Subject: Robot training workstation for colleges

Hello,

We are a small firm that fits out training rooms for vocational colleges, one order at a time. We need a training workstation: a six-axis robot arm on a cabinet, with everything round it for a course in automation. We expect to sell about 50 a year. Every college wants its own arrangement, and we often add equipment later.

The arm should carry 4 kg at its tool flange, tool included, and reach 550 mm to the wrist centre. Its first three joints should manage 400 degrees a second, and it should repeat within 0.1 mm. The flange must be ISO 9409-1-31.5-4-M5, because colleges own tools for it. Students also learn maintenance, so they must be able to open the arm, change a worn drive part with hand tools and find the zero position again.

The exercises are feeding and camera inspection, storing and fetching, stacking, following a path, polishing, and working with a controlled axis outside the arm. The station should go from one exercise to the next without anyone touching it, and keep at least eight workpieces in store.

When it isn't in use, the station must fit a floor bay of 2.6 x 1.4 m. The worktop should be 750 to 950 mm high. Two people roll the station in, and our smallest lift takes 350 kg. The room offers one 220 V, 50 Hz, 10 A socket and air at 0.7 MPa through a 6 mm hose.

Students stand beside it, so mains parts must be locked away. We want an emergency stop to ISO 13850 at the operator's place. The room has its own light curtain or gate switch, with two channels on an 8-pole M12 plug, and the station must obey it.

We can pay 38,000 euros per station, with no large tooling bill before the first order.

Regards,
Purchasing

**Design reasoning**

**What the reach allows**

The reach settles the layout. The flange sits 72 mm beyond the wrist centre, so it gets 622 mm from the shoulder. A top that filled the 2.6 m bay would reach 1.3 m from its middle, mostly out of range. I make it 1800 x 1020 mm and hang the screen and keyboard on a swinging arm at the right end.

With the robot in the middle of the top, the feeder's pick-up point would lie 666 mm away, too far for an upright tool. I move the waist 193 mm right and 179 mm back. The pick-up is then at 521 mm, and every module the arm serves has its centre within 610 mm. The front edge stays free for the buttons and touch panel.

Nine pallets laid flat at 120 mm pitch would take 310 x 310 mm. A three-shelf rack takes 100 x 425 mm, less than half the area.

**A top that every college can rearrange**

A drilled 20 mm aluminium plate would weigh 99 kg (1.8 x 1.02 x 0.02 m) and fix the layout. I use 22 slotted 80 x 20 extrusions running front to back, with slots every 20 mm. Modules screw to M6 nut bars, which spread the pull along the thin lips. The planks pass the robot's load straight down: its four M8 screws go through them into two beams directly below.

The frame is 40 x 40 slotted profile. A welded steel frame would need a large jig; this one needs a saw, a drill, a reamer and taps before it is coated. Button heads in the bar ends slide into the next bar's slot and are tightened through key holes. Serrated washers cut through the coating, so one wire earths the whole frame.

**The arm**

A bought arm would be quicker, but students must open this one and we must supply its parts. I design the arm and buy its reducers, motors and bearings.

A planetary reducer with 3 arcminutes of play would give 0.5 mm at 550 mm, so all six joints get strain-wave reducers. At waist, roll and twist a frameless motor sits behind the reducer on a hollow shaft, and the wiring or air passes through. Shoulder, elbow and bend are forks. On the shoulder's own axis, a 105 mm motor behind the reducer's flange would end at least 172 mm from the arm's middle. Laid beside the joint and belted to it, it leaves the cover at 90 mm. On the far side a hollow trunnion, screwed to the cheek, carries the link's ball bearing and passes the cables. The trunnion slides in its bearing, so the reducer alone places the link sideways.

I load the joints with 4 kg (39 N), and check them again with its centre 100 mm beyond the flange:

- Shoulder: 39 N x 0.622 m is 24 N m. The arm's own weight adds about 35, an estimate. That makes about 60 against 61 rated and 96 peak. With the load 100 mm further out it is 63 to 64.
- Elbow: 39 x 0.462 is 18, plus about 10 for the arm, against 32.
- Bend, and roll with the wrist bent square: 39 x 0.172 is 6.7, plus under 1 for the wrist, against 8.9 and 9.
- Twist: a load 100 mm off its axis needs 3.9 against 4.9.
- Waist: no weight to lift. With about 4 kg m² at full stretch (estimated), reaching 8.1 rad/s in 0.3 s takes 108 N m against 127 peak.

At 465 degrees a second the shoulder motor turns at 5170 rpm through 67:1, within its 6000.

The shoulder's eight M6 output screws, on a 32 mm circle, each see 0.75 kN at peak. With 9 kN of preload and a friction of 0.12, a class 8.8 screw holds 1.1 kN. The waist has only four, on 48 mm, and they would see 1.3 kN. Two 6 mm dowels therefore pass the torque there. They stand in radial slots, so they don't fight the pilot that centres the turret.

The waist's steel stop is let into the base's rim. Peak torque puts 127 / 0.06 = 2.1 kN on it, through rubber pads.

**Processes for fifty a year**

The price and the tooling limit rule out dies and moulds. The six arm bodies are sand cast in A356. Milling the turret from solid would start from about 16 kg of billet. Casting asks for draft, 1.5 to 3 mm of stock on most machined faces, and openings to support the cores; in the three forks the motor windows serve as these. Both seats of a fork are bored in line. The seven covers are printed in ASA with walls of about 3.5 mm.

Most module parts are laser cut from 6061 plate, usually 8 or 10 mm, and drilled. Milling is kept mainly to bearing seats, nests and slots. Housings and panels are 1.5 mm steel, folded and powder coated.

**Changing exercises without hands**

A bought pneumatic changer on the ISO flange takes five tools: polishing spindle, part gripper, pallet gripper, suction cup and tracing pen. Springs lock the changer and close the grippers, so these keep hold when the air fails.

The outside axis is a tilting plate with a clamp. Plate, clamp and pallet need under 2 N m. A 100 N push at the plate's edge adds 13, and the geared servo gives 28. The clamp's 25 mm cylinder pushes with 290 N at 0.6 MPa, and a 30 N spring keeps the jaw on its pallet when vented.

A 16 mm cylinder pushes blanks from a magazine onto a belt that ends near the camera. The blank stops 70 mm to the side of the lens's axis, so the lens must see it at an angle. An upright tool there would bring the forearm into the camera, so the suction bracket is bent by 35 degrees.

**Power, air and wiring**

The mains loads add up to 7.7 A: controller 4.5, servo drive 1.5, 24 V supply 1.2 and computer 0.5. That is 1.7 kVA. These four stand in the right bay, behind a steel partition and locked end doors; the main switch is outside on the rear panel, in its own locked case. At about 100 m³/h, the fan holds the bay 8 K above the room for an estimated 275 W.

The console's stop, the pendant's stop and the room's guard act on one safety relay. It halts the drives and vents the air.

Hoses outside the arm would catch on the modules, so the loom runs inside. It twists by 171 degrees over 160 mm at the waist. A rotary union with slip rings takes air and tool wires past the last joint.

**Building and servicing it**

Nut bars go into each slot before the next bar closes it. Then come the floor frame, posts and panels, upper rails, control gear and top. The arm is built from the base outward. The storage rack, conveyor and camera stand arrive assembled from the bench; the positioner and trays are built up on the top.

To change a belt, a student removes a cover and loosens four screws; the motor plate slides in slots. Each fork's brake is in its motor, so the arm can fall once the belt is slack. The station needs a prop that holds the arm first. The pose for each fork, the places where the prop bears on arm and top, and its strength against up to about 64 N m at the shoulder (35 from the arm and 29 from a 4 kg tool left on the flange) have still to be worked out. Frameless drives come out as cartridges, once the links beyond them are off and the loom is drawn out. Holes for a 3 mm gauge pin mark zero on the first five joints. For the twist, with the changer off, a gauge reaches from such a hole to the flange's 5 mm pin hole.

**Check against the brief**

- 4 kg: to be tested. The shoulder has almost no margin at the flange. With the load's centre 100 mm further out, it exceeds its continuous rating at full stretch and mustn't linger there. This stays open: the arm must be weighed, and the shoulder needs a stronger drive if the arm and its flange load together top 61 N m or the buyer, still to be asked, refuses that limit. The station's own tools with their work stay under 2 kg.
- Reach: met, 550 mm.
- Flange: missed for a college's own tool, as only the hole pattern is met. Such a tool needs the changer taken off, and the air stem then stands 17 mm out of the flange's face at its centre. The tool needs a hole for it, or an adapter plate. The station must bring that plate, with the ISO pattern on its face, room inside for the stem and its four wires, and thicker than 23 mm, as a tool's spigot sinks up to 6 mm into it. Its bores, and the places of its own screws and pin beside that pattern, have still to be worked out. Its weight comes off the 4 kg, and it moves the load further out. At 24 mm it adds 39 x 0.024 = 0.9 N m. That uses up the shoulder's margin, and with the load's centre 100 mm beyond the plate it brings bend and roll to as much as 8.6 against 8.9 and 9, to be checked with the wrist weighed.
- Speed: to be tested. The motors allow 465 degrees a second or more, but lifting 4 kg at full stretch leaves the shoulder only 96 - 60 = 36 N m to accelerate with. Whether it reaches 400 within its swing must be worked out first.
- Repeatability: to be tested.
- Maintenance: missed at the three forks, whose belts and motors can't be changed safely without the prop. Belts, motors and cartridges need only hand tools, to be proved on the first arm. Moving a bonded pulley to a new motor needs heat and a puller, and rebuilding a cartridge needs a press. Spare motors and fork reducers therefore come with their pulleys bonded on, and spare cartridges ready assembled.
- Exercises and automatic change: provided for, to be tested. Inspection depends on a lens wide enough for the off-centre blank: from about 250 mm above, it must see 90 mm off its axis. Store: met, nine pallets.
- Bay: met, 2.30 m long at the screen's widest swing. Parked, the depth is 1.14 m, or about 1.24 m with the pendant's cable loop. In use the screen and its trays swing up to 0.42 m in front of the top.
- Worktop: met, 860 mm.
- Mass: met, about 280 kg estimated, if it rides in the lift alone. On an even floor each caster carries about 70 kg. On an uneven one, two diagonal casters can take nearly all of it, 140 kg each. That would overload casters for 100 kg, so these are rated at 150. As 280 is an estimate, the corners must be weighed, and stronger casters fitted if a diagonal pair can see more. Rolling by two people: to be tested.
- Socket: met, 7.7 of 10 A. The model shows only the first 0.4 m of the mains cord; before delivery it gets the length that the room needs and an earthed 10 A plug to suit the college's socket. Air: met, with a coupling for the 6 mm hose and a regulator that brings 0.7 down to 0.6 MPa. Room guard: partly met. Its 8-pole M12 socket takes two channels to the safety relay, but the spindle's stop test must cover it too.
- Locked mains: partly met. The control gear is behind locks, and the main switch, which is outside, has a key lock on its lid. But the 26 mm cable gap over the partition can be reached through the unlocked clear doors. A steel cover must close that gap round the cables until no finger passes. Some of them turn forward right behind the partition, so the shape of the cover's notches and the cables' way through them have still to be worked out.
- Emergency stop to ISO 13850: missed at the console. The stop works in two channels, and it alone is red, as the six buttons beside it are white. But its head is as flat as theirs. A mushroom head on a yellow ground fits the same hole and should replace it. The two contacts are bought as plain NC ones; they must be positively opened, so that a welded contact still parts. The polishing spindle's 24 V comes from the robot controller, so a test must show that a stop cuts it too.
- Price: not costed. Sand castings, printed covers, sawn profile and laser-cut plate serve it, but the parts list must be priced against 38,000 euros. Tooling: not costed either; the castings' patterns and core boxes need quotes.

Other weak spots remain. Only the waist has a purpose-made stop, which needs inspection after an overrun at speed. That brings 0.5 x 4 x 8.1² = 131 J, for which stop, lug and pads must be worked out. The shoulder can drive the arm into the tool rack unless the controller's zones prevent it, so these must be set and proved. The suction cup drops its part when air fails; its ejector needs a check valve. As that would also hold the part when the air is switched off on purpose, it needs a blow-off too, still to be worked out. The brake hubs have only 0.03 mm of press, so a loose one would rely on its flat, whose strength needs a sum. Large plates need their edges brushed by hand before coating.

**Not safe for students yet: stop, mains bay and belts**

The model that follows lacks the stop's mushroom head, yellow ground and positively opened contacts, the cover over the partition, the prop, the adapter plate and the ejector's check valve and blow-off. Until there is a prop no student may slacken a belt. Stop, cover and prop hold up its release, as do the spindle's stop test, the proof of the controller's zones and the open sums above. The adapter plate and the ejector's valves need only be ready at delivery.

design.py (build123d, millimetres) builds the pieces and their assembly, and ends with product, the parts list, where each made piece names the folder of its shop programs. Part 1 of 7:

FILE: design.py
"""Robot training workstation: a six-axis arm of 4 kg and 550 reach, with its modules, on a profile cabinet."""
import functools
import math
from bisect import bisect
from contextlib import contextmanager
from itertools import accumulate
from types import SimpleNamespace as Sizes

from build123d import *


# ---------------------------------------------------------------- Directions, threads, materials
UP, DOWN, RIGHT, LEFT, BACK, FRONT = (Vector(v) for v in ((0, 0, 1), (0, 0, -1), (1, 0, 0), (-1, 0, 0), (0, 1, 0), (0, -1, 0)))
CUT = Mode.SUBTRACT
SIDES = (1, -1)
PITCH = {2: 0.4, 3: 0.5, 4: 0.7, 5: 0.8, 6: 1, 8: 1.25, 10: 1.5, 12: 1.75, 16: 1.5, 20: 1.5, 22: 1}
CLEAR = {2: 2.4, 3: 3.4, 4: 4.5, 5: 5.5, 6: 6.6, 8: 9, 10: 10.5}  # ISO 273
CAP_HEAD = {2: (3.8, 1.5), 3: (5.5, 2.5), 4: (7, 3), 5: (8.5, 4), 6: (10, 5), 8: (13, 6), 10: (16, 8)}  # ISO 4762: head, key
BUTTON_HEAD = {3: (5.7, 2), 4: (7.6, 2.5), 5: (9.5, 3), 6: (10.5, 4), 8: (14, 5)}  # ISO 7380
SERRATED = {4: (8, 0.5), 6: (11, 0.7), 8: (15, 0.8)}  # captive washers, DIN 6907 A
RING_LUG = 0.8  # the thickness of an earth wire's lug
SUNK_HEAD = 2.24  # ISO 10642, in diameters
BEARINGS = {"688": (8, 16, 5), "6800": (10, 19, 5), "6803": (17, 26, 5), "6805": (25, 37, 7), "6808": (40, 52, 7)}
LEAD_IN, SLIP, TIGHT, M7, G6, FLAT, END_PLAY = 0.4, 0.04, 0.02, -0.012, -0.015, 0.5, 0.5
AL, PROFILE, CASTING, SHEET, STEEL, SHAFT, ACETAL = "aluminium 6061-T6", "aluminium 6063-T6", "aluminium A356", "steel DC01", "mild steel S235", "steel C45", "acetal (POM)"
SPONGE = "foam"  # closed-cell EPDM
BLUE, GREY, PANEL_GREY, DARK, BRIGHT = "#0e1a96 paint", "#b4b4b2 paint", "#8a8ea4 paint", "#232325 paint", "aluminium"

# ---------------------------------------------------------------- Arm (its own frame: x forward, z up from the foot)
SHOULDER_Z, LOWER_ARM, ELBOW_RISE, FOREARM, HAND = 330, 260, 15, 290, 72
ELBOW_Z = SHOULDER_Z + LOWER_ARM
ROLL_Z = ELBOW_Z + ELBOW_RISE
WALL, BASE_WALL, STOCK, PRINT, RIM, COVER_WALL, COVER_SEAT = 5, 14, 2.5, 20, 7, 3.5, 3.5
FOAM, GASKET, LIP = 1.5, 1, 1.2  # foam gaskets free and squeezed, and the lip that a cover is screwed down on
FOOT, FOOT_T, FOOT_HOLES, BASE_D, BASE_TOP = 170, 15, 140, 152, 163
BASE_NECK, BASE_RIM = 147, 161  # the barrel's top goes into the vise, and its rim is faced 2.7 under the turret
BOX_BACK, BOX_HALF, BOX_TOP, BOX_RIBS, CONNECTOR_T = -142, 56, 140, (-116, -86), 5
WAIST_END, STOP_LUG, SKIRT_D = 171, (8, 64), 106  # a lug on the turret's skirt (width, reach) meets the base's stop 1 degree past the controller's limit
STOP = Sizes(long=50, t=8.5, high=25, neck=20, tip=56, seat=72.5, floor=4, pad=(10, 20, 2.5))  # let into the base's rim from outside
STOP_TOP = BASE_RIM - 2  # clear of the turret's cast underside
STOP_Z = STOP_TOP - STOP.high
WAIST_STOP_SCREWS = [Vector(x, -STOP.seat, STOP_Z + STOP.high / 2) for x in (-16, 16)]
BOX_DRAFT = 0.0215
CELL_AT, CELL_L = Vector(-101, -BOX_HALF + 1, BOX_TOP - 30), 62  # holder of the encoders' cell, on a milled flat
ZERO_PIN, ZERO_DEEP = 3, 4  # mastering holes, which a gauge pin lines up at each axis's zero
SOCKET_Z, ARM_EARTH_Z, BOARD_Z, BOARD, BOARD_GAP = 62, 102, 107, (44, 22, 1.6), 7
BOARD_HOLES = [(x, 6) for x in (-18, 18)]
SOCKET = Sizes(flange=(93, 43, 4), cut_out=(65, 35), screws=(83, 32), body=(73, 43), high=28, hood=45)  # EN 175301-801, size 10B
WINDOW, AIR_IN_X = (20, 120, 24), -112  # behind the connector plate, and where air enters from below
PLATE_SCREWS = [(BOX_BACK, y, z) for y in (-30, 30) for z in (22, 116)]
TURRET_FLOOR, ROOT_WEB, DOWEL_L, DOWEL_OUT, ROOF_Z, PLUG_D = 151, 8, 10, 4, 261, 11
# Rows of a body: along, across from and to, sideways from and to, fullness, widest line.
TURRET_ROWS = [(170, -74, 74, -74, 74, 2, 0), (192, -72, 75, -77, 77, 2.5, 0), (220, -62, 75, -82, 82, 3.3, 0), (250, -54, 72, -85, 85, 4.2, 0), (290, -63, 68, -86, 86, 5, 0), (329, -65, 65, -86, 86, 5.5, 0)]
TURRET_ROOM = [(168, -52, 52, -52, 52, 2, 0), (192, -63, 66, -68, 68, 2.4, 0), (220, -55, 68, -70, 70, 3.6, 0), (250, -47, 65, -70, 70, 5, 0), (278, -53, 61, -70, 70, 6, 0)]
ROOF = [(-100, 190), (-14, ROOF_Z), (22, ROOF_Z), (50, 256), (100, 232)]
ELBOW_ROWS = [(-53, -42, 56, -41, 41, 4, 0), (-25, -48, 58, -43, 43, 4.5, 0), (10, -49, 57, -43, 43, 4.5, 0), (45, -40, 57, -43, 43, 3.4, 0), (75, -27, 57, -42, 42, 2.2, 0), (102, -26, 56, -41, 41, 2, 0)]
ELBOW_ROOM = [(-41, -38, 51, -35, 35, 4, 0), (-20, -42, 52, -35, 35, 5, 0), (10, -43, 52, -35, 35, 5, 0), (45, -34, 51, -35, 35, 3.4, 0), (66, -24, 50, -34, 34, 2.4, 0)]
ELBOW_BACK, ELBOW_NOSE, ELBOW_CAP, ELBOW_MID, ELBOW_HATCH = -50, 100, 22, 7, 58
ELBOW_CAP_SCREWS = [(ELBOW_BACK, y, ELBOW_Z + ELBOW_MID + z) for y in (-28, 28) for z in (-34, 34)]
FOREARM_NECK = [(99, -38, 38, -38, 38, 2, 0), (106, -39, 39, -39, 39, 2, 0), (118, -41, 43, -42, 42, 2.4, 0), (134, -43, 47, -44, 44, 3.2, 0), (156, -42, 47, -44, 44, 4, 0)]
FOREARM_ROOM = [(112, -31, 31, -30, 30, 2, 0), (138, -36, 45, -32, 32, 3.4, 0), (168, -38, 51, -32, 32, 5, 0), (202, -38, 46, -32, 32, 5, 0), (225, -31, 31, -31, 31, 5, 0)]
FORK_ROOT, FORK_PLUG_D, BEND_END, WRIST_D, WRIST_ROOM = 232, 46, 123, 61, 2
WRIST_SIDE = [(FOREARM, ROLL_Z, 35), (FOREARM - 25, ROLL_Z, 30)]  # its tail fills the fork
# Side outlines: circles (x, z, radius) joined by tangents; a negative radius is hollow.
SHOULDER_MOTOR, ELBOW_MOTOR, BEND_MOTOR = (8, 220), (-40, 461), (189.5, ROLL_Z)
NECK = [(0, SHOULDER_Z, 65), (63, 434, -50), (*ELBOW_MOTOR, 47), (-110, 379, -53)]
NECK_BULGE = (-15, 462, 28)
CHEEK = [(0, ELBOW_Z, 54), (55, 482, 149), (*ELBOW_MOTOR, 54)]
BELT_SIDE, BELT_CROWN = [(0, SHOULDER_Z, 66), (*SHOULDER_MOTOR, 54)], [(0, SHOULDER_Z, 55), (SHOULDER_MOTOR[0], SHOULDER_MOTOR[1] + 2, 27)]
CAP_SIDE = [(0, SHOULDER_Z, 55)]
FOREARM_SIDE, FOREARM_CROWN = [(FOREARM, ROLL_Z, 39), (155, ROLL_Z, 41)], [(FOREARM - 3, ROLL_Z, 17), (170, ROLL_Z, 24)]
FOREARM_MIDDLE, FOREARM_PADS = [(FOREARM, ROLL_Z + 0.5, 42), (157, ROLL_Z + 6.5, 52)], ((138, 174, 61), (178, 208, 58))
# How a side outline turns into the next: share of the height, share of the change. The belly runs on into its machining stock.
BELLY, CROWN, DOME = [(0, 0), (0.3, 0.11), (0.6, 0.3), (0.85, 0.63), (1.05, 1.12)], [(0, 0), (0.35, 0.095), (0.7, 0.43), (1, 1)], [(0, 0), (0.35, 0.12), (0.65, 0.33), (0.87, 0.62), (1, 1)]
# Cover screws: which circle of the outline, at which angle, and how far from its centre if not on the rim.
CHEEK_SCREWS = [(0, 20), (0, 110), (1, 165), (2, 225), (2, 320)]
BELT_SIDE_SCREWS = [(0, 25), (0, 155), (1, 205), (1, 335)]
CAP_SCREWS = [(0, angle) for angle in range(45, 360, 90)]
FOREARM_SCREWS, COVER_BOSS = [(0, 139, 45), (0, 221, 45), (1, 130, 28), (1, 230, 28)], 11

# Strain-wave units: flange, its bolt circle, pilot, length to the output face, cam, output, its bolt circle and dowels (angles), rear boss and the input's bearing in it
SIZE_25 = Sizes(name="25 hollow", d=107, t=10, pcd=96, m=5, pilot=86, length=28, cam=62, out=64, sink=2, out_pcd=48, out_m=6, out_n=4, dowels=(0, 180), back=76, boss=7.5, bearing="6805", hollow=19, grams=1450)
SIZE_20 = Sizes(name="20", d=91, t=7, pcd=81, m=5, pilot=70, length=38, cam=52, out=54, sink=2, out_pcd=32, out_m=6, out_n=8, dowels=(), back=50, boss=5, bearing="6803", hollow=0, grams=980)  # high-torque cup type
SIZE_17 = Sizes(name="17", d=79, t=7, pcd=71, m=4, pilot=62, length=34, cam=44, out=46, sink=2, out_pcd=27, out_m=5, out_n=6, dowels=(), back=46, boss=5, bearing="6803", hollow=0, grams=680)  # high-torque cup type
SIZE_14 = Sizes(name="14 hollow", d=73, t=7, pcd=65, m=4, pilot=56, length=21, cam=42, out=44, sink=2, out_pcd=32, out_m=4, out_n=4, dowels=(0, 180), back=50, boss=5.5, bearing="6803", hollow=13, grams=450)
# The wrist's two are flat gear sets in housings made to order for this arm; size 17 is rated 11 N m, 23 at peak
FLAT_17 = Sizes(name="17 flat", d=61, t=5, pcd=55.5, m=3, pilot=49, length=19, cam=42, out=36, sink=1, out_pcd=25, out_m=3, out_n=8, dowels=(), back=47, boss=3.5, bearing="6800", hollow=0, grams=330)
BORED_14 = Sizes(name="14 flat bored", d=60, t=5, pcd=53, m=3, pilot=45, length=14, cam=32, out=34, sink=1, out_pcd=27.5, out_m=3, out_n=8, dowels=(135, 315), back=38, boss=5.5, bearing="688", hollow=0, grams=220)
NOSE_BEARING, END_WALL, COVER_RIM = "688", 1.5, 5  # a belt-driven input's second bearing, in the output's hub; the wall behind the cam, and what its rim adds to the boss
PRELOAD_GAP = 0.7  # of the wave spring behind the rotor's front bearing
FLANGE_SCREWS, PLATE_THREAD = 6, 6  # round a reducer; how far a motor plate's screws go in
# Short servomotors, built to order for the arm: square, corner radius, pilot, bolt circle, shaft, their plate, teeth of the motor's and the reducer's pulley, DIN 6885 key (side, length, depth in the shaft)
FRAME_60 = Sizes(name="Large", side=60, corner=9, pilot=50, pcd=70, m=4, shaft=14, reach=25, plate=89, plate_t=3, plate_pcd=77, teeth=(24, 20), belt=9, pitch=5, key=(5, 10, 3))
FRAME_40 = Sizes(name="Small", side=40, corner=6, pilot=30, pcd=46, m=3, shaft=8, reach=17, plate=62, plate_t=2, plate_pcd=53, teeth=(24, 24), belt=6, pitch=3, key=(2, 6, 1.2))
# Hollow trunnions that carry the inner link from the far cheek and pass the cable
LARGE_TRUNNION = Sizes(name="Large trunnion", bearing="6808", bore=32, pilot=54, d=72, t=4, pcd=63, m=4, through=47)
SMALL_TRUNNION = Sizes(name="Small trunnion", bearing="6805", bore=19, pilot=39, d=54, t=3, pcd=47, m=3, through=33)
# Belt-driven joints in a fork: half width of the inner link, seat of reducer and motor, cover face, cover height
SHOULDER = Sizes(name="Shoulder", on="turret", moves="lower arm", at=(0, SHOULDER_Z), motor=SHOULDER_MOTOR, side=-1, half=48, seat=60, face=76, cover=14, gear=SIZE_20, ratio=80, frame=FRAME_60, watts=400, long=105, grams=1900, trunnion=LARGE_TRUNNION, web=8)
ELBOW = Sizes(name="Elbow", on="lower arm", moves="elbow housing", at=(0, ELBOW_Z), motor=ELBOW_MOTOR, side=1, half=45, seat=57, face=72, cover=16, gear=SIZE_17, ratio=80, frame=FRAME_60, watts=200, long=88, grams=1400, trunnion=LARGE_TRUNNION, web=7)
BEND = Sizes(name="Bend", on="forearm", moves="wrist", at=(FOREARM, ROLL_Z), motor=BEND_MOTOR, side=1, half=31, seat=39, face=48, cover=14, gear=FLAT_17, ratio=50, frame=FRAME_40, watts=80, long=62, grams=550, trunnion=SMALL_TRUNNION, web=5)
TOOLING_D, TOOLING = 7, [(-35, SHOULDER.half, 295), (35, SHOULDER.half, 295), (-18, ELBOW.seat + 1.5, 528)]  # the lower arm is screwed to its fixture through these holes, which are then plugged
# Joints with a frameless motor behind the reducer, seated on a plane of the link
WAIST = Sizes(name="Waist", on="frame", moves="turret", seat=Plane((0, 0, 111), LEFT, UP), gear=SIZE_25, ratio=50, can=84, can_t=4, can_l=40, stator_l=24, rotor=46, bearing="6805", brake=62, brake_l=14, encoder_l=8, pcd=52, m=3, watts=400, rpm=5000, grams=1000)
ROLL = Sizes(name="Roll", on="elbow housing", moves="forearm", seat=Plane((80, 0, ROLL_Z), DOWN.rotate(Axis.X, -360 / FLANGE_SCREWS), RIGHT), gear=SIZE_14, ratio=50, can=56, can_t=3, can_l=28, stator_l=16, rotor=30, bearing="6803", brake=40, brake_l=11, encoder_l=7, pcd=33, m=2, watts=100, rpm=6000, grams=300)
TWIST = Sizes(name="Twist", on="wrist", moves="flange", seat=Plane((FOREARM + 47, 0, ROLL_Z), FRONT, RIGHT), gear=BORED_14, ratio=50, can=43, can_t=3, can_l=26, stator_l=14, rotor=20, bearing="688", brake=30, brake_l=10, encoder_l=6, pcd=22.5, m=2, watts=50, rpm=8500, grams=165)
TOOL_FLANGE = Sizes(d=40, t=8, pcd=31.5, m=5, centre=20, deep=6, dowel=5)  # ISO 9409-1-31.5-4-M5
CHANGER_D, CHANGER_T, ADAPTER_T, TOOL_SIDE_T = 54, 24, 22, 16
CHANGER_FACE = ADAPTER_T + CHANGER_T
LATCH = Sizes(spigot=20, long=14, balls=6, ball=5, pcd=18.6, at=7, race=24.2, piston=20, rod=14, stroke=5)  # the piston's cone drives the balls under the tool side's race
MODULE = Sizes(wide=48, reach=57, rows=(37, 48), columns=(-13.5, -4.5, 4.5, 13.5), pin=4, gap=3)  # the contact blocks; a tool presses the sprung pins in by 1
SPARE_PORTS, FITTING_SEAT, FITTING_L = (-22, -68, -112, -158), CHANGER_D / 2 - 0.5, 12
LEAD_WAY, LEAD_Z = RIGHT.rotate(Axis.Z, 64), 13.5  # of the wires from the swivel's stem to the contact block
SWIVEL_D, SWIVEL_L, SWIVEL_LUG, STEM_D = 11, 12, 1.5, 5  # the air's way through the last axis to the tool
COUPLING = Sizes(pcd=42, port=30, release=150, pins=(-45, -135), pin=5, bore=2.5, seal=(4, 1.5), recess=1.15)  # the changer's face: angles on the robot's side, and 90 less these on the tool's
STEM_IN, STEM_SEALS, STEM_PORTS = 17, (-1, 5, 11), (2, 8)  # in the changer: a seal on each side of each of the stem's two ports
LONG_STUD, WRIST_STUD, SHORT_STUD, STUD_D, MOUNT_H = 25, 15, 10, 5, 5  # pillars and mounts that harnesses are tied to

# ---------------------------------------------------------------- Cabinet
LENGTH, DEPTH, TOP, UNDERSIDE, BAR, PLANK_W, PLANK_T = 1800, 1020, 860, 120, 40, 80, 20
END_X, EDGE_Y, POST_X, BEAM_Y = (LENGTH - BAR) / 2, (DEPTH - BAR) / 2, 410, -70
LOW_Z, HIGH_Z = UNDERSIDE + BAR / 2, TOP - PLANK_T - BAR / 2
MID_Z, OPENING = (LOW_Z + HIGH_Z) / 2, HIGH_Z - LOW_Z - BAR
PLANK_L = DEPTH - 2 * PLANK_T
PLANK_XS = list(range((PLANK_W - LENGTH) // 2 + PLANK_T, LENGTH // 2, PLANK_W))
PLANK_CORE, SLOT_PITCH = 20, 20
PLANK_GAP = 0.6  # the section is so much under its pitch: the extrusion holds 0.3, and each plank is placed by its own screws
# T-slots: mouth, lip, width inside, depth
SLOT_40, SLOT_30, SLOT_20, PLANK_SLOT = (8.2, 4.3, 19, 12.2), (8.2, 2.2, 15, 9), (6.2, 1.8, 10, 6), (6.2, 1.8, 11, 6.6)
DOOR_T, DOOR_STILE, DOOR_GAP, DOOR_HEEL, DOOR_SET, DOOR_SWING, HANDLE_HOLES = 12, 40, 1.75, 8, 13.5, 118, 84
FRONT_PIVOT, END_PIVOT = POST_X - BAR / 2 - DOOR_HEEL - 3, EDGE_Y - BAR / 2 - DOOR_HEEL - 3  # pins in the rails
FOOT_SPAN, CORNER_T, CASTER_D, PANE_T = 110, 10, 75, 3
STILE_W, STILE_T, HINGE_STILE, DOOR_EARTH_Z, RAIL_EARTH_X, RAIL_EARTHS = 20, 10, 14, 220, 14.75, (-420, 420, 380, -445, 340)  # inside the end doors
NUT_BAR, NUT_PITCH, FRAME_NUT, FRAME_PITCH = 64, 25, 90, 38  # nut bars in the slots of planks and frame
CORNER_SCREWS, FOOT_INSET, CORNER_SET = (-FRAME_PITCH, FRAME_PITCH), 45, 83
PLATE_T = 10  # base plates and frames of the modules

# ---------------------------------------------------------------- Modules: where each stands on the top, and its own sizes
ARM_AT, ARM_PLATE_T = (193, 179), 15
BUTTONS_AT, BUTTON_BOX, BUTTON_PITCH, BUTTONS = (-620, -508), 442, 60, 7
BUTTON_LINE = [(100, 0), (100, 100), (66, 100), (0, 60), (0, 0)]
PANEL_AT, PANEL_W, PANEL_KNEE, PANEL_SLOPE, PANEL_LEAN, PANEL_DEEP = (744, -506), 280, 46, 215, 25, 40
CASE_T = 1.5
POSITIONER_AT, TILT_Z, UPRIGHT_X, UPRIGHT_T, UPRIGHT_W, UPRIGHT_TOP = (-76, -365), 265, 190, 15, 80, 320
TILT_PLATE, TILT_FLAT, GEARBOX_PCD, GEARBOX_L = (355, 260, 6), 17, 70, 63
TILT_BEARING, GEARBOX_PILOT, GEARBOX_SHAFT, KEY_W, KEYWAY_R = "6805", 50, 14, 5, 9.3  # DIN 6885
TILT_TOP = TILT_FLAT + TILT_PLATE[2]
TRUNNION_HOLES, STRIP_T, FIXED_JAW_T = (20, 42), 2, 8  # the gripper's jaws pass 2 over the fixed jaw
CLAMP_Y, CLAMP_STROKE, CLAMP_OUT, CLAMPED_Y = 5, 20, 17, 82  # the jaw meets the pallet before the stroke ends
CLAMP_WAY, PANEL_PORT = (-80, -15), (16, -12)  # for hoses and cables
PALLET, PALLET_T, NEST, FINGER_GRIP = 70, 32, 2, 2
PEG_X, PEG_D, PEG_L, PEG_OUT = 7, 5, 20, 11  # two pegs in each pallet hold its workpiece, also when it is tilted
RACK_AT, RACK_W, RACK_INSIDE, RACK_TOP, SHELVES, RACK_PITCH = (-322, 22), 100, 405, 470, (160, 310, 460), 120
TOOLS_AT, TOOL_TOP, TOOL_POST_Y, TOOL_PINS, HANGER_T, TOOL_SCREWS = (347, -157), 232, 130, 40, 8, 19
TOOL_SEATS, SEAT_HALF = [(62, -66, 0), (62, 66, 0), (-62, 66, 180), (-62, -66, 180), (0, -181, 270)], 29
SEAT_PAD = Sizes(wide=62, reach=72, t=8, screws=((-22, 63), (22, 63)))  # two of them make the front seat
LINE_AT, LINE_HALF, BELT_Z, BELT_W, BELT_T, ROLLER_D, IDLER_Y, DRIVE_Y = (665, 0), 43, 120, 60, 1.5, 40, -140, 90
ROLLER_Z, DRIVE_BEARING, IDLER_BEARING = BELT_Z - BELT_T - ROLLER_D / 2, "6803", "6800"
LINE_OUT, LINE_MID = LINE_HALF + PLATE_T, LINE_HALF + PLATE_T / 2
LINE_FRONT, DECK_END, LINE_BACK, DECK_T, GUIDE_T, LANE = -258, -165, 120, 8, 4, 44
MAGAZINE_Y, MAGAZINE_POST, BLANK_D, BLANK_T, RAIL_T = -208, 188, 40, 18, 20
MAGAZINE = Sizes(bore=BLANK_D + 2, d=78, post=21, pcd=62, top=88, top_t=16)
FEED_STROKE, PUSHER_L, PUSHER_T, CYLINDER_Y, STOP_T, BLANK_TRAVEL = 75, 62, 15, -300, 8, 166.5
CAMERA_AT, CAMERA_POST, BOOM_Z, BOOM_L, CAMERA_PLATE_T = (757, 0), 476, 430, 112, 6
TRACING_AT, TRACING, TRAY_Z, TRAY_T, NEST_T, NEST_FLOOR = (563, 312), (300, 215), 82, 8, 20, 14
STACKING_AT, STACKING = (-75, 336), (240, 160)
TRANSFER_AT, TRANSFER = (381, 135), (56, 170)
TOWER_AT, TOWER_D, LAMP_Z, LAMP_H = (830, 436), 50, 280, 54
SWING_AT, SWING_TURN, SWING_RANGE, TUBE = (935, -490, 494), 10, [-75, 14], (30, 40, 2)
SWING_KNEE, DESK_X, DESK_Z, MITRE = 80, 221, 280, 22.5
MONITOR, MONITOR_LEAN, MONITOR_FOOT = (450, 300, 20), 15, (64, 393)
BACKPLATE_T, DIN_ZS, DUCT_Z = 4, (660, 400), 530  # control gear
PLATE_Y = EDGE_Y - BAR / 2 - BACKPLATE_T
# Holes in the top (x, y, diameter) for cables and hoses
WAYS = {"buttons": (-440, -450, 16), "positioner": (-300, -335, 16), "home": (-300, -385, 16), "rack": (-360, 285, 16), "arm": (ARM_AT[0], 376, 25), "air": (ARM_AT[0], ARM_AT[1] - AIR_IN_X, 16),
        "tools": (345, 8, 16), "clamp": (100, -245, 16), "panel": (760, -360, 16), "feeder": (760, -135, 16), "camera": (732, 14, 16), "belt": (845, 150, 16), "tower": (*TOWER_AT, 16),
        "monitor": (818, -405, 25), "sensor": (570, -35, 16), "left outlet": (428, 472, 16), "right outlet": (588, 472, 16)}
TOP_SCREWS = [(x, y) for x in (-POST_X, POST_X) for y in (-380, 430)]

# ---------------------------------------------------------------- Features
PIECES, MAKERS, CUTS, cuts, left_uncut = {}, {}, {}, [], []


def list_piece(name, maker, entry):
    """Lists a piece. Its solid is built once, and its holes, bores and pockets are kept for its programs; without picks those that a blank lacks."""
    @functools.cache
    def solid(without=None):
        cuts.clear()
        left_uncut[:] = [without] if without else []
        part = maker()
        CUTS[name] = list(cuts)
        return part
    PIECES[name], MAKERS[name], solid.piece = entry, solid, name
    return solid


def name_of(maker):
    return maker.__name__.removeprefix("make_").replace("_", " ").capitalize()


def made(material, finish, **words):
    return lambda maker: list_piece(name_of(maker), maker, {"folder": maker.__name__.removeprefix("make_"), "material": material, "finish": finish, **words})


def bought(what, finish, grams, **words):
    return lambda maker: list_piece(name_of(maker), maker, {"bought": what, "finish": finish, "grams": grams, **words})


def buy(name, maker, *sizes, **entry):
    """Lists one size of a family of bought parts."""
    if name not in PIECES:
        list_piece(name, functools.partial(maker, *sizes), entry)
    return name


def facing(point, way):
    """The plane through a point that looks the given way."""
    return Plane(Vector(point), UP if abs(Vector(way).X) > 0.9 else RIGHT, way)


def ring(plane, d, count, start=None):
    """Points on a bolt circle; unless told otherwise they straddle the plane's x."""
    start = 180 / count if start is None else start
    return [plane.from_local_coords(Vector(d / 2, 0).rotate(Axis.Z, start + 360 * k / count)) for k in range(count)]


def grid(xs, ys, zs):
    return [Vector(x, y, z) for x in xs for y in ys for z in zs]


def both(size):
    return [-size, size]


def shifted(points, by):
    return [Vector(point) + by for point in points]


def rectangle(x0, x1, y0, y1, r=0):
    with BuildSketch() as sketch:
        with Locations(((x0 + x1) / 2, (y0 + y1) / 2)):
            RectangleRounded(abs(x1 - x0), abs(y1 - y0), r) if r else Rectangle(abs(x1 - x0), abs(y1 - y0))
    return sketch.sketch


def square(side, r=0, at=(0, 0)):
    return rectangle(at[0] - side / 2, at[0] + side / 2, at[1] - side / 2, at[1] + side / 2, r)


def circle(d, *centres):
    with BuildSketch() as sketch:
        with Locations(*(centres or [(0, 0)])):
            Circle(d / 2)
    return sketch.sketch


def polygon(corners, r=0):
    """A sketch through corners (x, y) or (x, y, radius)."""
    with BuildSketch() as sketch:
        with BuildLine():
            Polyline([corner[:2] for corner in corners], close=True)
        make_face()
        for x, y, radius in ((*corner, r)[:3] for corner in corners):
            if radius:
                fillet(sketch.vertices().sort_by_distance((x, y, 0))[0], radius)
    return sketch.sketch


def outline(circles, inset=0):
    """The face round circles (x, y, radius), anticlockwise, joined by their tangents."""
    centres, radii = [Vector(x, y) for x, y, _ in circles], [r - inset for *_, r in circles]
    if len(circles) == 1:
        return Face(Wire.make_circle(radii[0], Plane(centres[0])))
    normals, edges = [], []
    for k in range(len(circles)):
        span = centres[k] - centres[k - 1]
        normals.append(span.normalized().rotate(Axis.Z, -math.degrees(math.acos((radii[k - 1] - radii[k]) / span.length))))
    for k in range(len(circles)):
        centre, r, enters, leaves = centres[k - 1], radii[k - 1], normals[k - 1], normals[k]
        edges.append(Edge.make_tangent_arc(centre + enters * r, enters.rotate(Axis.Z, 90), centre + leaves * r))
        edges.append(Edge.make_line(centre + leaves * r, centres[k] + leaves * radii[k]))
    return Face(Wire(edges))


def folded(line, t, r):
    """The section of a bent sheet: its outer face runs along the line, the metal lies to the left, and r is the inner radius."""
    points = [Vector(point) for point in line]
    ways = [(b - a).normalized() for a, b in zip(points, points[1:])]
    near, far = [], []
    for k, point in enumerate(points):
        a, b = ways[max(k - 1, 0)], ways[min(k, len(ways) - 1)]
        turn, across = a.cross(b).Z, point + (a + b).rotate(Axis.Z, 90) * (t / (1 + a.dot(b)))
        radii = (0, 0) if abs(turn) < 1e-6 else (r + t, r) if turn > 0 else (r, r + t)
        near.append((point.X, point.Y, radii[0]))
        far.append((across.X, across.Y, radii[1]))
    return polygon(near + far[::-1])


def prism(sketch, z0, z1, on=Plane.XY, mode=Mode.ADD):
    """Extrudes a sketch between two heights over a plane."""
    extrude(on.offset(min(z0, z1)) * sketch, abs(z1 - z0), dir=on.z_dir, mode=mode)


def block(x0, x1, y0, y1, z0, z1, r=0, mode=Mode.ADD):
    prism(rectangle(x0, x1, y0, y1, r), z0, z1, mode=mode)


def disc(d, z0, z1, on=Plane.XY, mode=Mode.ADD):
    prism(circle(d), z0, z1, on, mode)


def spun(profile, on=Plane.XY):
    """A profile of (diameter, z) or (diameter, z, corner radius), revolved about a plane's normal."""
    return on * Solid.revolve(Plane.XZ * polygon([(d / 2, *rest) for d, *rest in profile]).face(), 360, Axis.Z)


def steps(*lengths):
    """One side of a profile, from lengths (diameter, from, to)."""
    return [(d, z) for d, *ends in lengths for z in ends]


def k5(d):
    """A journal for a ball bearing's inner ring."""
    return d + (0.012 if d > 10 else 0.006)


def turned(outside, inside=(), lead=LEAD_IN):
    """A turned body about z from its outer and inner profiles, each with z rising. Square outer corners get a lead-in."""
    loop = [Vector(d / 2, z) for d, z in dict.fromkeys([*outside, *(list(inside)[::-1] or [(0, outside[-1][1]), (0, outside[0][1])])])]
    profile = []
    for k, corner in enumerate(loop):
        a, b = corner - loop[k - 1], loop[(k + 1) % len(loop)] - corner
        broken = lead and corner.X and a.normalized().cross(b.normalized()).Z > 0.99 and min(a.length, b.length) > 2.4 * lead
        profile += [corner - a.normalized() * lead, corner + b.normalized() * lead] if broken else [corner]
    cuts.append(Sizes(kind="turn", profile=[(2 * point.X, point.Y) for point in profile]))
    revolve(Plane.XZ * polygon([(point.X, point.Y) for point in profile]), Axis.Z)


def machine(tools, features):
    cuts.extend(features)
    if features and not any(picks(features[0]) for picks in left_uncut):
        add(tools, mode=CUT)


def sink_holes(points, way, profile, **hole):
    tool, hole = spun([(0, 0), *profile]), {"tap": 0, "sunk": 0, "ream": False, "flat": False, "gauge": False, "tooling": False, "through": True, **hole}
    machine([Plane(Vector(point), z_dir=way) * tool for point in points], [Sizes(kind="hole", at=Vector(point), way=Vector(way), **hole) for point in points])


def drill(points, way, d, depth, **words):
    """Holes right through a wall; with flat=True counterbores, with ream=True fits; with gauge=True they are drilled last, in a jig on the finished seats."""
    sink_holes(points, way, [(d, 0), (d, depth), (0, depth)], d=d, depth=depth, through=not words.get("flat"), **words)


def blind(points, way, d, depth, **words):
    sink_holes(points, way, [(d, 0), (d, depth), (0, depth + 0.3 * d)], d=d, depth=depth, through=False, **words)


def countersink(points, way, m, depth, below=0):
    """Seats of countersunk screws, which may lie below the surface."""
    head, d = round(SUNK_HEAD * m, 2), CLEAR[m]
    if below:
        blind(shifted(points, way * -below), way, math.ceil(head) + 1.5, below)
    sink_holes(points, way, [(head, 0), (d, (head - d) / 2), (d, depth), (0, depth)], d=d, depth=depth, sunk=head)


def tap(points, way, m, depth, through=False, **words):
    """Tapped holes; a blind one is drilled three pitches deeper."""
    d, deep = round(m - PITCH[m] + 0.001, 1), depth + (0 if through else 3 * PITCH[m])
    end = [(0, depth)] if through else [(d, depth), (d, deep), (0, deep + 0.3 * d)]
    sink_holes(points, way, [(m, 0), (m, depth), *end], d=d, depth=deep, tap=m, tap_depth=depth, through=through, **words)


def stud(point, way, m, length):
    """A male thread on a bought part."""
    disc(m, 0, length, facing(point, way))
    cuts.append(Sizes(kind="stud", at=Vector(point), way=Vector(way), tap=m, tap_depth=length))


def pocket(floor, sketch, depth, through=False):
    """Milled from above down to the plane of its floor."""
    faces = [floor * face for face in sketch.faces()]
    machine([Solid.extrude(face, floor.z_dir * depth) for face in faces], [Sizes(kind="pocket", floor=floor, face=face, depth=depth, through=through) for face in faces])


def bore(floor, d, depth, fit=False, through=False, cored=0):
    """A round pocket; a fit is finished by the boring head and has a lead-in."""
    mouth = [(d, depth - LEAD_IN), (d + 2 * LEAD_IN, depth)] if fit else [(d, depth)]
    machine(spun([(0, 0), (d, 0), *mouth, (0, depth)], floor), [Sizes(kind="bore", floor=floor, d=d, depth=depth, fit=fit, through=through, cored=cored)])


def keyway(wide, to, z0, z1):
    """Broached along z, toward +x."""
    machine(Solid.make_box(to, wide, z1 - z0, Plane((0, -wide / 2, z0))), [Sizes(kind="keyway", wide=wide, to=to, ends=(z0, z1))])


def face_off(plane):
    """Takes off all that stands above a plane."""
    machine(Solid.extrude(plane * square(2000).face(), plane.z_dir * 50), [Sizes(kind="face", floor=plane)])


# ---------------------------------------------------------------- Sculpted bodies
def section(x, y0, y1, z0, z1, n, mid, slope):
    """The outline across x: a superellipse of power n, whose halves lean in from mid by the draft."""
    y, half, edges = (y0 + y1) / 2, (y1 - y0) / 2, []
    for high in (z1 - mid, z0 - mid):
        lean = min(slope * abs(high), 0.6 * half)
        turns = [k * math.pi / 400 for k in range(401)]
        rise = [abs(math.sin(t)) ** (2 / n) if 0 < k < 400 else 0 for k, t in enumerate(turns)]
        fine = [(x, y + (half - lean * r) * math.copysign(abs(math.cos(t)) ** (2 / n), math.cos(t)), mid + high * r) for t, r in zip(turns, rise)]
        run = [0, *accumulate(math.dist(a, b) for a, b in zip(fine, fine[1:]))]
        spots = [(bisect(run, s := run[-1] * k / 12) - 1, s) for k in range(1, 12)]
        points = [fine[0], *(Vector(fine[i]) + (Vector(fine[i + 1]) - Vector(fine[i])) * ((s - run[i]) / (run[i + 1] - run[i])) for i, s in spots), fine[-1]]
        ways = [Vector(0, -lean, way * high).normalized() * (run[-1] / 12) for way in SIDES]
        edges.append(Edge.make_spline([Vector(point) for point in points], ways, parameters=list(range(13)), scale=False))
    return Wire(edges)


def even(rows, count=14):
    """Rows at even steps, on curves that pass through the given ones and never overshoot them."""
    gaps = [math.hypot(b[0] - a[0], max(abs(v - u) for u, v in zip(a[1:5], b[1:5]))) for a, b in zip(rows, rows[1:])]
    rates = [[(v - u) / h for u, v in zip(a, b)] for a, b, h in zip(rows, rows[1:], gaps)]
    slopes = [rates[0], *([2 * p * q / (p + q) if p * q > 0 else 0 for p, q in zip(a, b)] for a, b in zip(rates, rates[1:])), rates[-1]]
    out = []
    for i in range(count):
        s, k = i * sum(gaps) / (count - 1), 0
        while k < len(gaps) - 1 and s > gaps[k]:
            s, k = s - gaps[k], k + 1
        t, h = s / gaps[k], gaps[k]
        out.append([(1 + 2 * t) * (1 - t) ** 2 * a + t * (1 - t) ** 2 * h * p + t * t * (3 - 2 * t) * b + t * t * (t - 1) * h * q for a, b, p, q in zip(rows[k], rows[k + 1], slopes[k], slopes[k + 1])])
    return out


def body(rows, on, draft=1.5):
    """A smooth solid through rows, along the plane's x and parted on that plane."""
    return Solid.make_loft([on * section(*row, math.tan(math.radians(draft))) for row in even(rows)])


def pillow(circles, levels, on=Plane.XZ, ruled=False):
    """A solid through an outline at levels (height over the plane, inset)."""
    return Solid.make_loft([(on.offset(height) * outline(circles, inset)).outer_wire() for height, inset in levels], ruled)


def blend(first, last, y0, y1, shares, inset=0):
    """A solid that turns from one side outline at y0 into another at y1."""
    between = lambda share: [[a + (b - a) * share for a, b in zip(*pair)] for pair in zip(first, last)]
    return Solid.make_loft([(Plane.XZ.offset(-y0 - (y1 - y0) * rise) * outline(between(share), inset)).outer_wire() for rise, share in shares])


def drafted(circles, half, draft=1.3):
    """An outline that holds at both its ends and grows by the draft toward the parting."""
    return pillow(circles, [(-half, 0), (0, -half * math.tan(math.radians(draft))), (half, 0)], ruled=True)


def corners(x0, x1, y0, y1, r):
    return [(x1 - r, y1 - r, r), (x0 + r, y1 - r, r), (x0 + r, y0 + r, r), (x1 - r, y0 + r, r)]


# ---------------------------------------------------------------- Standard parts
def key_socket(across_flats, top, depth):
    with BuildSketch() as hexagon:
        RegularPolygon(across_flats / 2, 6, major_radius=False)
    prism(hexagon.sketch, top - depth, top, mode=CUT)


def shank(m, length):
    return [(0, -length), (m - 1.2 * PITCH[m], -length), (m, 0.6 * PITCH[m] - length)]


def make_cap_screw(m, length):
    head, key = CAP_HEAD[m]
    with BuildPart() as screw:
        add(spun([*shank(m, length), (m, 0), (head, 0), (head, 0.9 * m), (head - 0.16 * m, m), (0, m)]))
        key_socket(key, m, 0.55 * m)
    return screw.part


def make_button_screw(m, length):
    head, key = BUTTON_HEAD[m]
    with BuildPart() as screw:
        add(spun([*shank(m, length), (m, 0), (head, 0), (head, 0.08 * m), (0.9 * head, 0.22 * m), (0.68 * head, 0.42 * m), (0.45 * head, 0.55 * m), (0, 0.55 * m)]))
        key_socket(key, 0.55 * m, 0.33 * m)
    return screw.part


def make_bonding_screw(m, length):
    """A button head on a captive serrated washer; the washer's face is its origin."""
    outside, t = SERRATED[m]
    with BuildPart() as screw:
        add(Pos(Z=t) * make_button_screw(m, length))
        disc(outside, 0, t)
        stud((0, 0, 0), DOWN, m, length - t - 0.6 * PITCH[m])
    return screw.part


def make_sunk_screw(m, length):
    with BuildPart() as screw:
        add(spun([*shank(m, length), (m, (1 - SUNK_HEAD) * m / 2), (SUNK_HEAD * m, 0), (0, 0)]))
        key_socket(BUTTON_HEAD[m][1], 0, 0.44 * m)
    return screw.part


def make_set_screw(m, length):
    with BuildPart() as screw:
        add(spun([*shank(m, length), (m, 0), (0, 0)]))
        key_socket(m / 2, 0, 0.48 * m)
    return screw.part


def make_dowel(d, length):
    with BuildPart() as pin:
        turned(steps((d, 0, length)), lead=d / 10)
    return pin.part


def make_grooved_pin(d, length):
    """Its three grooves throw up ridges that grip over half its length."""
    with BuildPart() as pin:
        add(make_dowel(d, length))
        prism(circle(1, *(tuple(point)[:2] for point in ring(Plane.XY, d - 0.91, 3))), d / 5, length / 2)
    return pin.part


def make_ring(inside, outside, z0, z1):
    with BuildPart() as part:
        turned(steps((outside, z0, z1)), steps((inside, z0, z1)) if inside else (), lead=0)
    return part.part


def make_nut(m, across_flats, height, collar=0):
    with BuildPart() as nut:
        with BuildSketch():
            RegularPolygon(across_flats / 2, 6, major_radius=False)
        extrude(amount=height)
        if collar:
            disc(across_flats - 2, height, height + collar)
        tap([(0, 0, 0)], UP, m, height + collar, through=True)
    return nut.part


# ---------------------------------------------------------------- Arm: features that its joints share
def across(at, y, side):
    """The plane on a fork's axis at the distance y to one side, looking outward."""
    return facing((at[0], side * y, at[1]), BACK * side)


def output_ring(plane, gear):
    return ring(plane, gear.out_pcd, gear.out_n, None if gear.dowels else 0)


def output_dowels(plane, gear):
    """They clock the link to the output, and pass its torque."""
    return [ring(plane, gear.out_pcd, 1, angle)[0] for angle in gear.dowels]


def dowel_slots(face, gear):
    """Radial slots, so that the dowels don't fight the pilot that centres the link."""
    floor = facing(face.offset(DOWEL_OUT + 0.3).origin, -face.z_dir)
    for point in map(floor.to_local_coords, output_dowels(face, gear)):
        ends = [Vector(point.X, point.Y).normalized() * (gear.out_pcd / 2 + slack) for slack in both(0.5)]
        pocket(floor, outline([(end.X, end.Y, (gear.out_m + SLIP) / 2) for end in ends]), DOWEL_OUT + 0.3)


def output_y(joint):
    """How far from the middle of a fork its reducer's output face lies."""
    return joint.seat + joint.gear.t - joint.gear.length


def zero_hole(plane, joint):
    """On the trunnion's bolt circle: at zero a gauge pin goes through the cheek into the link."""
    return ring(plane, joint.trunnion.pcd, 1, 0)


def well(joint):
    """The cast hollow in which a long reducer's nose lies."""
    floor, d = output_y(joint) + joint.gear.sink + 1.5, joint.gear.pilot - 3
    return spun([(0, floor), (d - 1, floor, 3), (d + 0.5, joint.half + 3), (0, joint.half + 3)], across(joint.at, 0, joint.side))


def well_wall(joint):
    back, d = output_y(joint) - joint.web, joint.gear.pilot + 2 * WALL
    return spun([(0, back), (d - 1, back, 6), (d + 1, joint.half), (0, joint.half)], across(joint.at, 0, joint.side))


def rim_points(circles, screws, y):
    spots = [Vector(*circles[k][:2]) + Vector([*out, circles[k][2] - RIM / 2][0], 0).rotate(Axis.Z, angle) for k, angle, *out in screws]
    return [Vector(spot.X, y, spot.Y) for spot in spots]


def recess(circles, joint, side):
    """The cast pocket under a cover."""
    return pillow(circles, [(-side * (joint.seat + 1.5), RIM + 0.3), (-side * (joint.face + 2 * STOCK), RIM - 0.4)])


def core_print(circles, y0, y1):
    return pillow(circles, [(-y0, -abs(y1 - y0) / 35), (-y1, 0)])


def motor_window(joint):
    (x, z), half = joint.motor, joint.frame.side / 2 + 1.5
    return core_print(corners(x - half, x + half, z - half, z + half, joint.frame.corner), joint.side * (joint.seat - 26), joint.side * (joint.seat + 12))


def machine_fork(joint, drive_rim, cable_rim):
    """Cover faces, and the seats of reducer, motor plate and trunnion in the two cheeks."""
    gear, frame, pin, wall = joint.gear, joint.frame, joint.trunnion, joint.seat - joint.half - 2
    for side, (circles, screws) in ((joint.side, drive_rim), (-joint.side, cable_rim)):
        face_off(across(joint.at, joint.face, side))
        tap(rim_points(circles, screws, side * joint.face), FRONT * side, 3, 7)
    for side, part, count, start in ((joint.side, gear, FLANGE_SCREWS, 0), (-joint.side, pin, 4, 45)):
        seat = across(joint.at, joint.seat, side)
        bore(seat, part.d + 1.5, 2)
        bore(seat.offset(-wall), part.pilot, wall, fit=True, through=True)
        tap(ring(seat, part.pcd, count, start), FRONT * side, part.m, wall, through=True)
    drill(zero_hole(across(joint.at, joint.seat, -joint.side), joint), BACK * joint.side, ZERO_PIN, wall, gauge=True)
    seat = across(joint.motor, joint.seat, joint.side)
    bore(seat, frame.plate + 2, 2, cored=frame.side)
    tap(ring(seat, frame.plate_pcd, 4, 0), FRONT * joint.side, frame.m, PLATE_THREAD + (1 if wall > PLATE_THREAD else 4))  # right through a thin wall


def machine_hub(joint, wall):
    """The link between two cheeks: the reducer's output on one side, the trunnion's bearing on the other."""
    gear, pin = joint.gear, joint.trunnion
    _, outside, width = BEARINGS[pin.bearing]
    output, mouth = across(joint.at, output_y(joint), joint.side), across(joint.at, joint.half, -joint.side)
    if deep := joint.half - output_y(joint) - gear.sink:
        bore(output.offset(gear.sink), gear.pilot + 2, deep)
    blind(zero_hole(mouth, joint), -mouth.z_dir, ZERO_PIN, ZERO_DEEP, gauge=True)
    bore(output, gear.out, gear.sink, fit=True)
    bore(mouth.offset(-width), outside + M7, width, fit=True)
    bore(mouth.offset(-wall), pin.through, wall - width, through=True)
    heads = output_ring(output.offset(-joint.web - 11), gear)
    drill(heads, output.z_dir, CAP_HEAD[gear.out_m][0] + 1, 11, flat=True)
    drill(output_ring(output, gear), -output.z_dir, CLEAR[gear.out_m], joint.web)


def output_face(joint):
    return joint.seat.offset(joint.can_t + joint.gear.length)


def machine_drive_seat(joint, wall):
    bore(joint.seat.offset(-wall), joint.can, wall, fit=True, through=True, cored=joint.can - 8)
    m = joint.gear.m
    thin = wall < 3 * m  # a blind hole would leave no floor
    tap(ring(joint.seat, joint.gear.pcd, FLANGE_SCREWS, 0), -joint.seat.z_dir, m, max(2 * m, wall * thin), through=thin)


def machine_root(joint):
    """The end of a link that sits on a reducer's output, with the seat of its cable tube."""
    gear, face = joint.gear, output_face(joint)
    under = facing(face.origin, -face.z_dir)
    face_off(under.offset(gear.sink))
    bore(under, gear.out + SLIP, gear.sink, fit=True)
    bore(under.offset(-ROOT_WEB), gear.hollow - 1 + SLIP, ROOT_WEB, fit=True, through=True)
    drill(output_ring(face, gear), face.z_dir, CLEAR[gear.out_m], ROOT_WEB)
    dowel_slots(face, gear)


# ---------------------------------------------------------------- Arm: castings
@functools.cache
def base_skin():
    with BuildPart() as skin:
        add(pillow(corners(*both(FOOT / 2), *both(FOOT / 2), 14), [(-STOCK, -0.5), (FOOT_T + 1.5, 0)], Plane.XY))
        add(spun([(0, 0), (BASE_NECK + 7, 0), (BASE_NECK, BASE_TOP, 2), (0, BASE_TOP)]))
        box = corners(BOX_BACK - 1.5, 0, -BOX_HALF, BOX_HALF, 20)
        stop_pad = corners(*both(STOP.long / 2), -STOP.seat - 1.5, -66, 2)
        for circles, high in ((box, BOX_TOP - 12), (stop_pad, BASE_TOP - 0.5), *(([(x, BOX_HALF - 3, 5)], BOX_TOP - 14) for x in BOX_RIBS)):
            add(pillow(circles, [(-STOCK, -(high + STOCK) * BOX_DRAFT), (high, 0)], Plane.XY))
        add(pillow(box, [(BOX_TOP - 12, 0), (BOX_TOP - 7, 1.3), (BOX_TOP - 3, 4.4), (BOX_TOP, 11)], Plane.XY))
        deck = WAIST.seat.origin.Z + STOCK
        add(spun([(0, deck), (BASE_D - 21, deck, 4), (BASE_D - 18, BASE_TOP + 1), (0, BASE_TOP + 1)]), mode=CUT)
    return skin.part


@functools.cache
def base_core():
    under, hole, room = WAIST.seat.origin.Z - BASE_WALL, WAIST.can - 2 * STOCK, BASE_D - 2 * BASE_WALL
    with BuildPart() as core:
        add(spun([(0, -PRINT), (room + 5, -PRINT), (room + 6, -STOCK), (room - 2, under, 6), (hole, under), (hole - 2, under + 32), (0, under + 32)]))
        add(pillow(corners(BOX_BACK + 9, -BASE_D / 2, 10 - BOX_HALF, BOX_HALF - 10, 14), [(-PRINT, -1.5), (-STOCK, -2), (BOX_TOP - 9, 1)], Plane.XY, True))
        add(pillow(corners(-100, -40, -42, 42, 8), [(-PRINT, -1.5), (-STOCK, -2), (under - 6, 0)], Plane.XY, True))
    return core.part


def window(border=0):
    low, high, half = WINDOW
    return rectangle(low - border, high + border, *both(half + border), 6 + border)


FEET = grid(both(FOOT_HOLES / 2), both(FOOT_HOLES / 2), [0])
FIXTURE_HOLES = grid([76], both(52), [0]) + grid([-52], both(76), [0])  # the base is screwed down by these on the mill

@made(CASTING, BLUE)
def make_arm_base():
    with BuildPart() as base:
        add(base_skin())
        add(base_core(), mode=CUT)
        face_off(facing((0, 0, 0), DOWN))
        drill(FEET, UP, CLEAR[8], FOOT_T + 1.5)
        drill(shifted(FEET, UP * (FOOT_T + 1.5)), DOWN, 16, 1.5, flat=True)
        drill(FIXTURE_HOLES, UP, CLEAR[6], FOOT_T + 1.5)
        face_off(Plane.XY.offset(BASE_RIM))
        bore(WAIST.seat, SIZE_25.d + 3, STOCK, cored=WAIST.can - 8)
        machine_drive_seat(WAIST, BASE_WALL)
        back = facing((BOX_BACK, 0, 0), LEFT)  # the connector plate's face and window
        face_off(back)
        pocket(back.offset(-GASKET), window(3.2), GASKET)
        pocket(back.offset(-12), window(), 12 - GASKET, through=True)
        tap(PLATE_SCREWS, RIGHT, 4, 11, through=True)
        pocket(Plane.XY.offset(STOP_Z), rectangle(*both(STOP.long / 2 + 7), -STOP.seat - 12, -STOP.seat, 5.2), BASE_RIM - STOP_Z)  # the stop's seat and notch
        pocket(Plane.XY.offset(STOP_Z), rectangle(*both(STOP.neck / 2), -STOP.seat - 7, -STOP.tip, 5.2), BASE_RIM - STOP_Z)
        tap(WAIST_STOP_SCREWS, BACK, 6, 11, through=True)
        pocket(Plane.XY.offset(CELL_AT.Z - 15), rectangle(CELL_AT.X - 23, CELL_AT.X + 23, CELL_AT.Y - 18, CELL_AT.Y, 8.2), BOX_TOP - CELL_AT.Z + 15)
        tap([CELL_AT], BACK, 20, 12, through=True)
        blind([(-BASE_NECK / 2 - 0.5, 0, BASE_RIM - 6)], RIGHT, ZERO_PIN, ZERO_DEEP, gauge=True)
    return base.part


UPRIGHT, ROOF_HOLES = Plane((0, 0, 0), UP, BACK), output_ring(Plane.XY.offset(ROOF_Z), SIZE_25)


@functools.cache
def turret_skin():
    face, foot = SHOULDER.face + STOCK, output_face(WAIST).origin.Z - SIZE_25.sink - 1.5
    with BuildPart() as skin:
        add(spun([(0, -face), (124, -face), (133, 9 - face, 14), (137, 0), (133, face - 9, 14), (124, face), (0, face)], across(SHOULDER.at, 0, 1)))
        add(body(TURRET_ROWS, UPRIGHT))
        for side in SIDES:  # flat flanks, which widen up to the shoulder
            block(-100, 100, side * (face - 1), side * 100, BASE_TOP, SHOULDER_Z + 100, mode=CUT)
        add(spun([(0, foot - 3), (SKIRT_D, foot), (SKIRT_D + 2, BASE_TOP - 2), (BASE_D, BASE_TOP + 3), (BASE_D, BASE_TOP + 16), (BASE_D - 16, BASE_TOP + 21), (0, BASE_TOP + 21)]))
        wide, reach = STOP_LUG
        add(pillow(corners(*both(wide / 2), foot + 0.5, BASE_TOP + 5, 1), [(-reach, 0), (6 - SKIRT_D / 2, -0.4)]))
        add(pillow(BELT_SIDE, [(SHOULDER.half - 8, -1.2), (face - 0.5, -0.3)]))  # the far cover's rim
        add(drafted(corners(50, 78, 184, 238, 6), 27, 2))  # front pad
        add([recess(BELT_SIDE, SHOULDER, -1), recess(CAP_SIDE, SHOULDER, 1)], mode=CUT)
    return skin.part


def turret_gap(drop=0, wall=0):
    """The room between the cheeks, in which the lower arm swings."""
    with BuildPart() as gap:
        prism(polygon([*((x, z - drop) for x, z in ROOF), (ROOF[-1][0], 430), (ROOF[0][0], 430)]), *both(SHOULDER.half + 2 + wall), Plane.XZ)
    return gap.part


@functools.cache
def turret_core():
    with BuildPart() as core:
        add(body(TURRET_ROOM, UPRIGHT))
        block(-100, 100, -100, -SHOULDER.half - 2, 100, 400, mode=CUT)
        add(turret_gap(WALL + 0.5, WALL), mode=CUT)
        add(spun([(0, TURRET_FLOOR), (SKIRT_D - 18, TURRET_FLOOR, 4), (SKIRT_D - 15, 175), (0, 175)]))
        add(motor_window(SHOULDER))
        block(*both(20), SHOULDER.half + 2 + WALL, SHOULDER.face - WALL - 2, 270, 290)  # the loom's way up to the trunnion
    return core.part


@made(CASTING, BLUE)
def make_turret():
    with BuildPart() as turret:
        add(turret_skin())
        add(turret_gap(), mode=CUT)
        add(turret_core(), mode=CUT)
        machine_root(WAIST)
        blind([(-BASE_D / 2, 0, BASE_TOP + 9)], RIGHT, ZERO_PIN, ZERO_DEEP, gauge=True)
        drill(ROOF_HOLES, DOWN, PLUG_D, 16, flat=True)  # the driver's way to the root screws
        machine_fork(SHOULDER, (BELT_SIDE, BELT_SIDE_SCREWS), (CAP_SIDE, CAP_SCREWS))
    return turret.part


def stop_flank(side):
    """The plane in which the turret's lug meets a pad of the stop; x runs outward from the stop's tip."""
    turn = side * (180 - WAIST_END)
    out, normal = FRONT.rotate(Axis.Z, turn), (RIGHT * side).rotate(Axis.Z, turn)
    return Plane(out * STOP.tip - normal * STOP_LUG[0] / 2 + UP * (STOP_Z + STOP.floor + STOP_TOP) / 2, out, normal)


@made("structural steel S355", "blackened steel")
def make_waist_stop():
    """Its neck bears in the notch of the base's rim: the drive's 127 N m are 2.1 kN here"""
    with BuildPart() as stop:
        block(*both(STOP.long / 2), -STOP.seat - STOP.t, -STOP.tip, STOP_Z, STOP_TOP)
        for side in SIDES:
            pocket(Plane((0, -STOP.seat, STOP_Z), LEFT, BACK), rectangle(side * (STOP.neck / 2 - 0.1), side * (STOP.long / 2 + 5), -9, STOP.high + 9, 8.2), STOP.seat - STOP.tip)
            flank = stop_flank(side).offset(-STOP.pad[2])
            pocket(Plane((flank.origin.X, flank.origin.Y, STOP_Z + STOP.floor), flank.x_dir, UP), rectangle(-6, STOP.pad[0] + 5.2, 0, side * 14, 5.2), STOP.high - STOP.floor)
        drill(WAIST_STOP_SCREWS, FRONT, CLEAR[6], STOP.t)
    return stop.part


@made("rubber NBR", "black rubber")
def make_stop_pad():
    """90 Shore A"""
    long, high, t = STOP.pad
    with BuildPart() as pad:
        block(0, long, *both(high / 2), -t, 0, 1)
    return pad.part


@functools.cache
def lower_arm_skin():
    half = SHOULDER.half
    with BuildPart() as skin:
        for side in SIDES:
            add(pillow(NECK, [(0, 0), (side * 15, 0.4), (side * 29, 1.1), (side * 40, 2.8), (side * half, 6)]))
            add(pillow(CHEEK, [(side * (ELBOW.half + 2), -1.1), (side * (ELBOW.face + STOCK), -0.4)]))
            add(pillow([(*ELBOW_MOTOR, 49)], [(side * 33, -0.4), (side * (half + 2), 0)]))  # collar where the belly meets the cheek
        add(drafted([NECK_BULGE], 30, 2))
        add([*(recess(CHEEK, ELBOW, side) for side in SIDES), well(SHOULDER)], mode=CUT)
    return skin.part
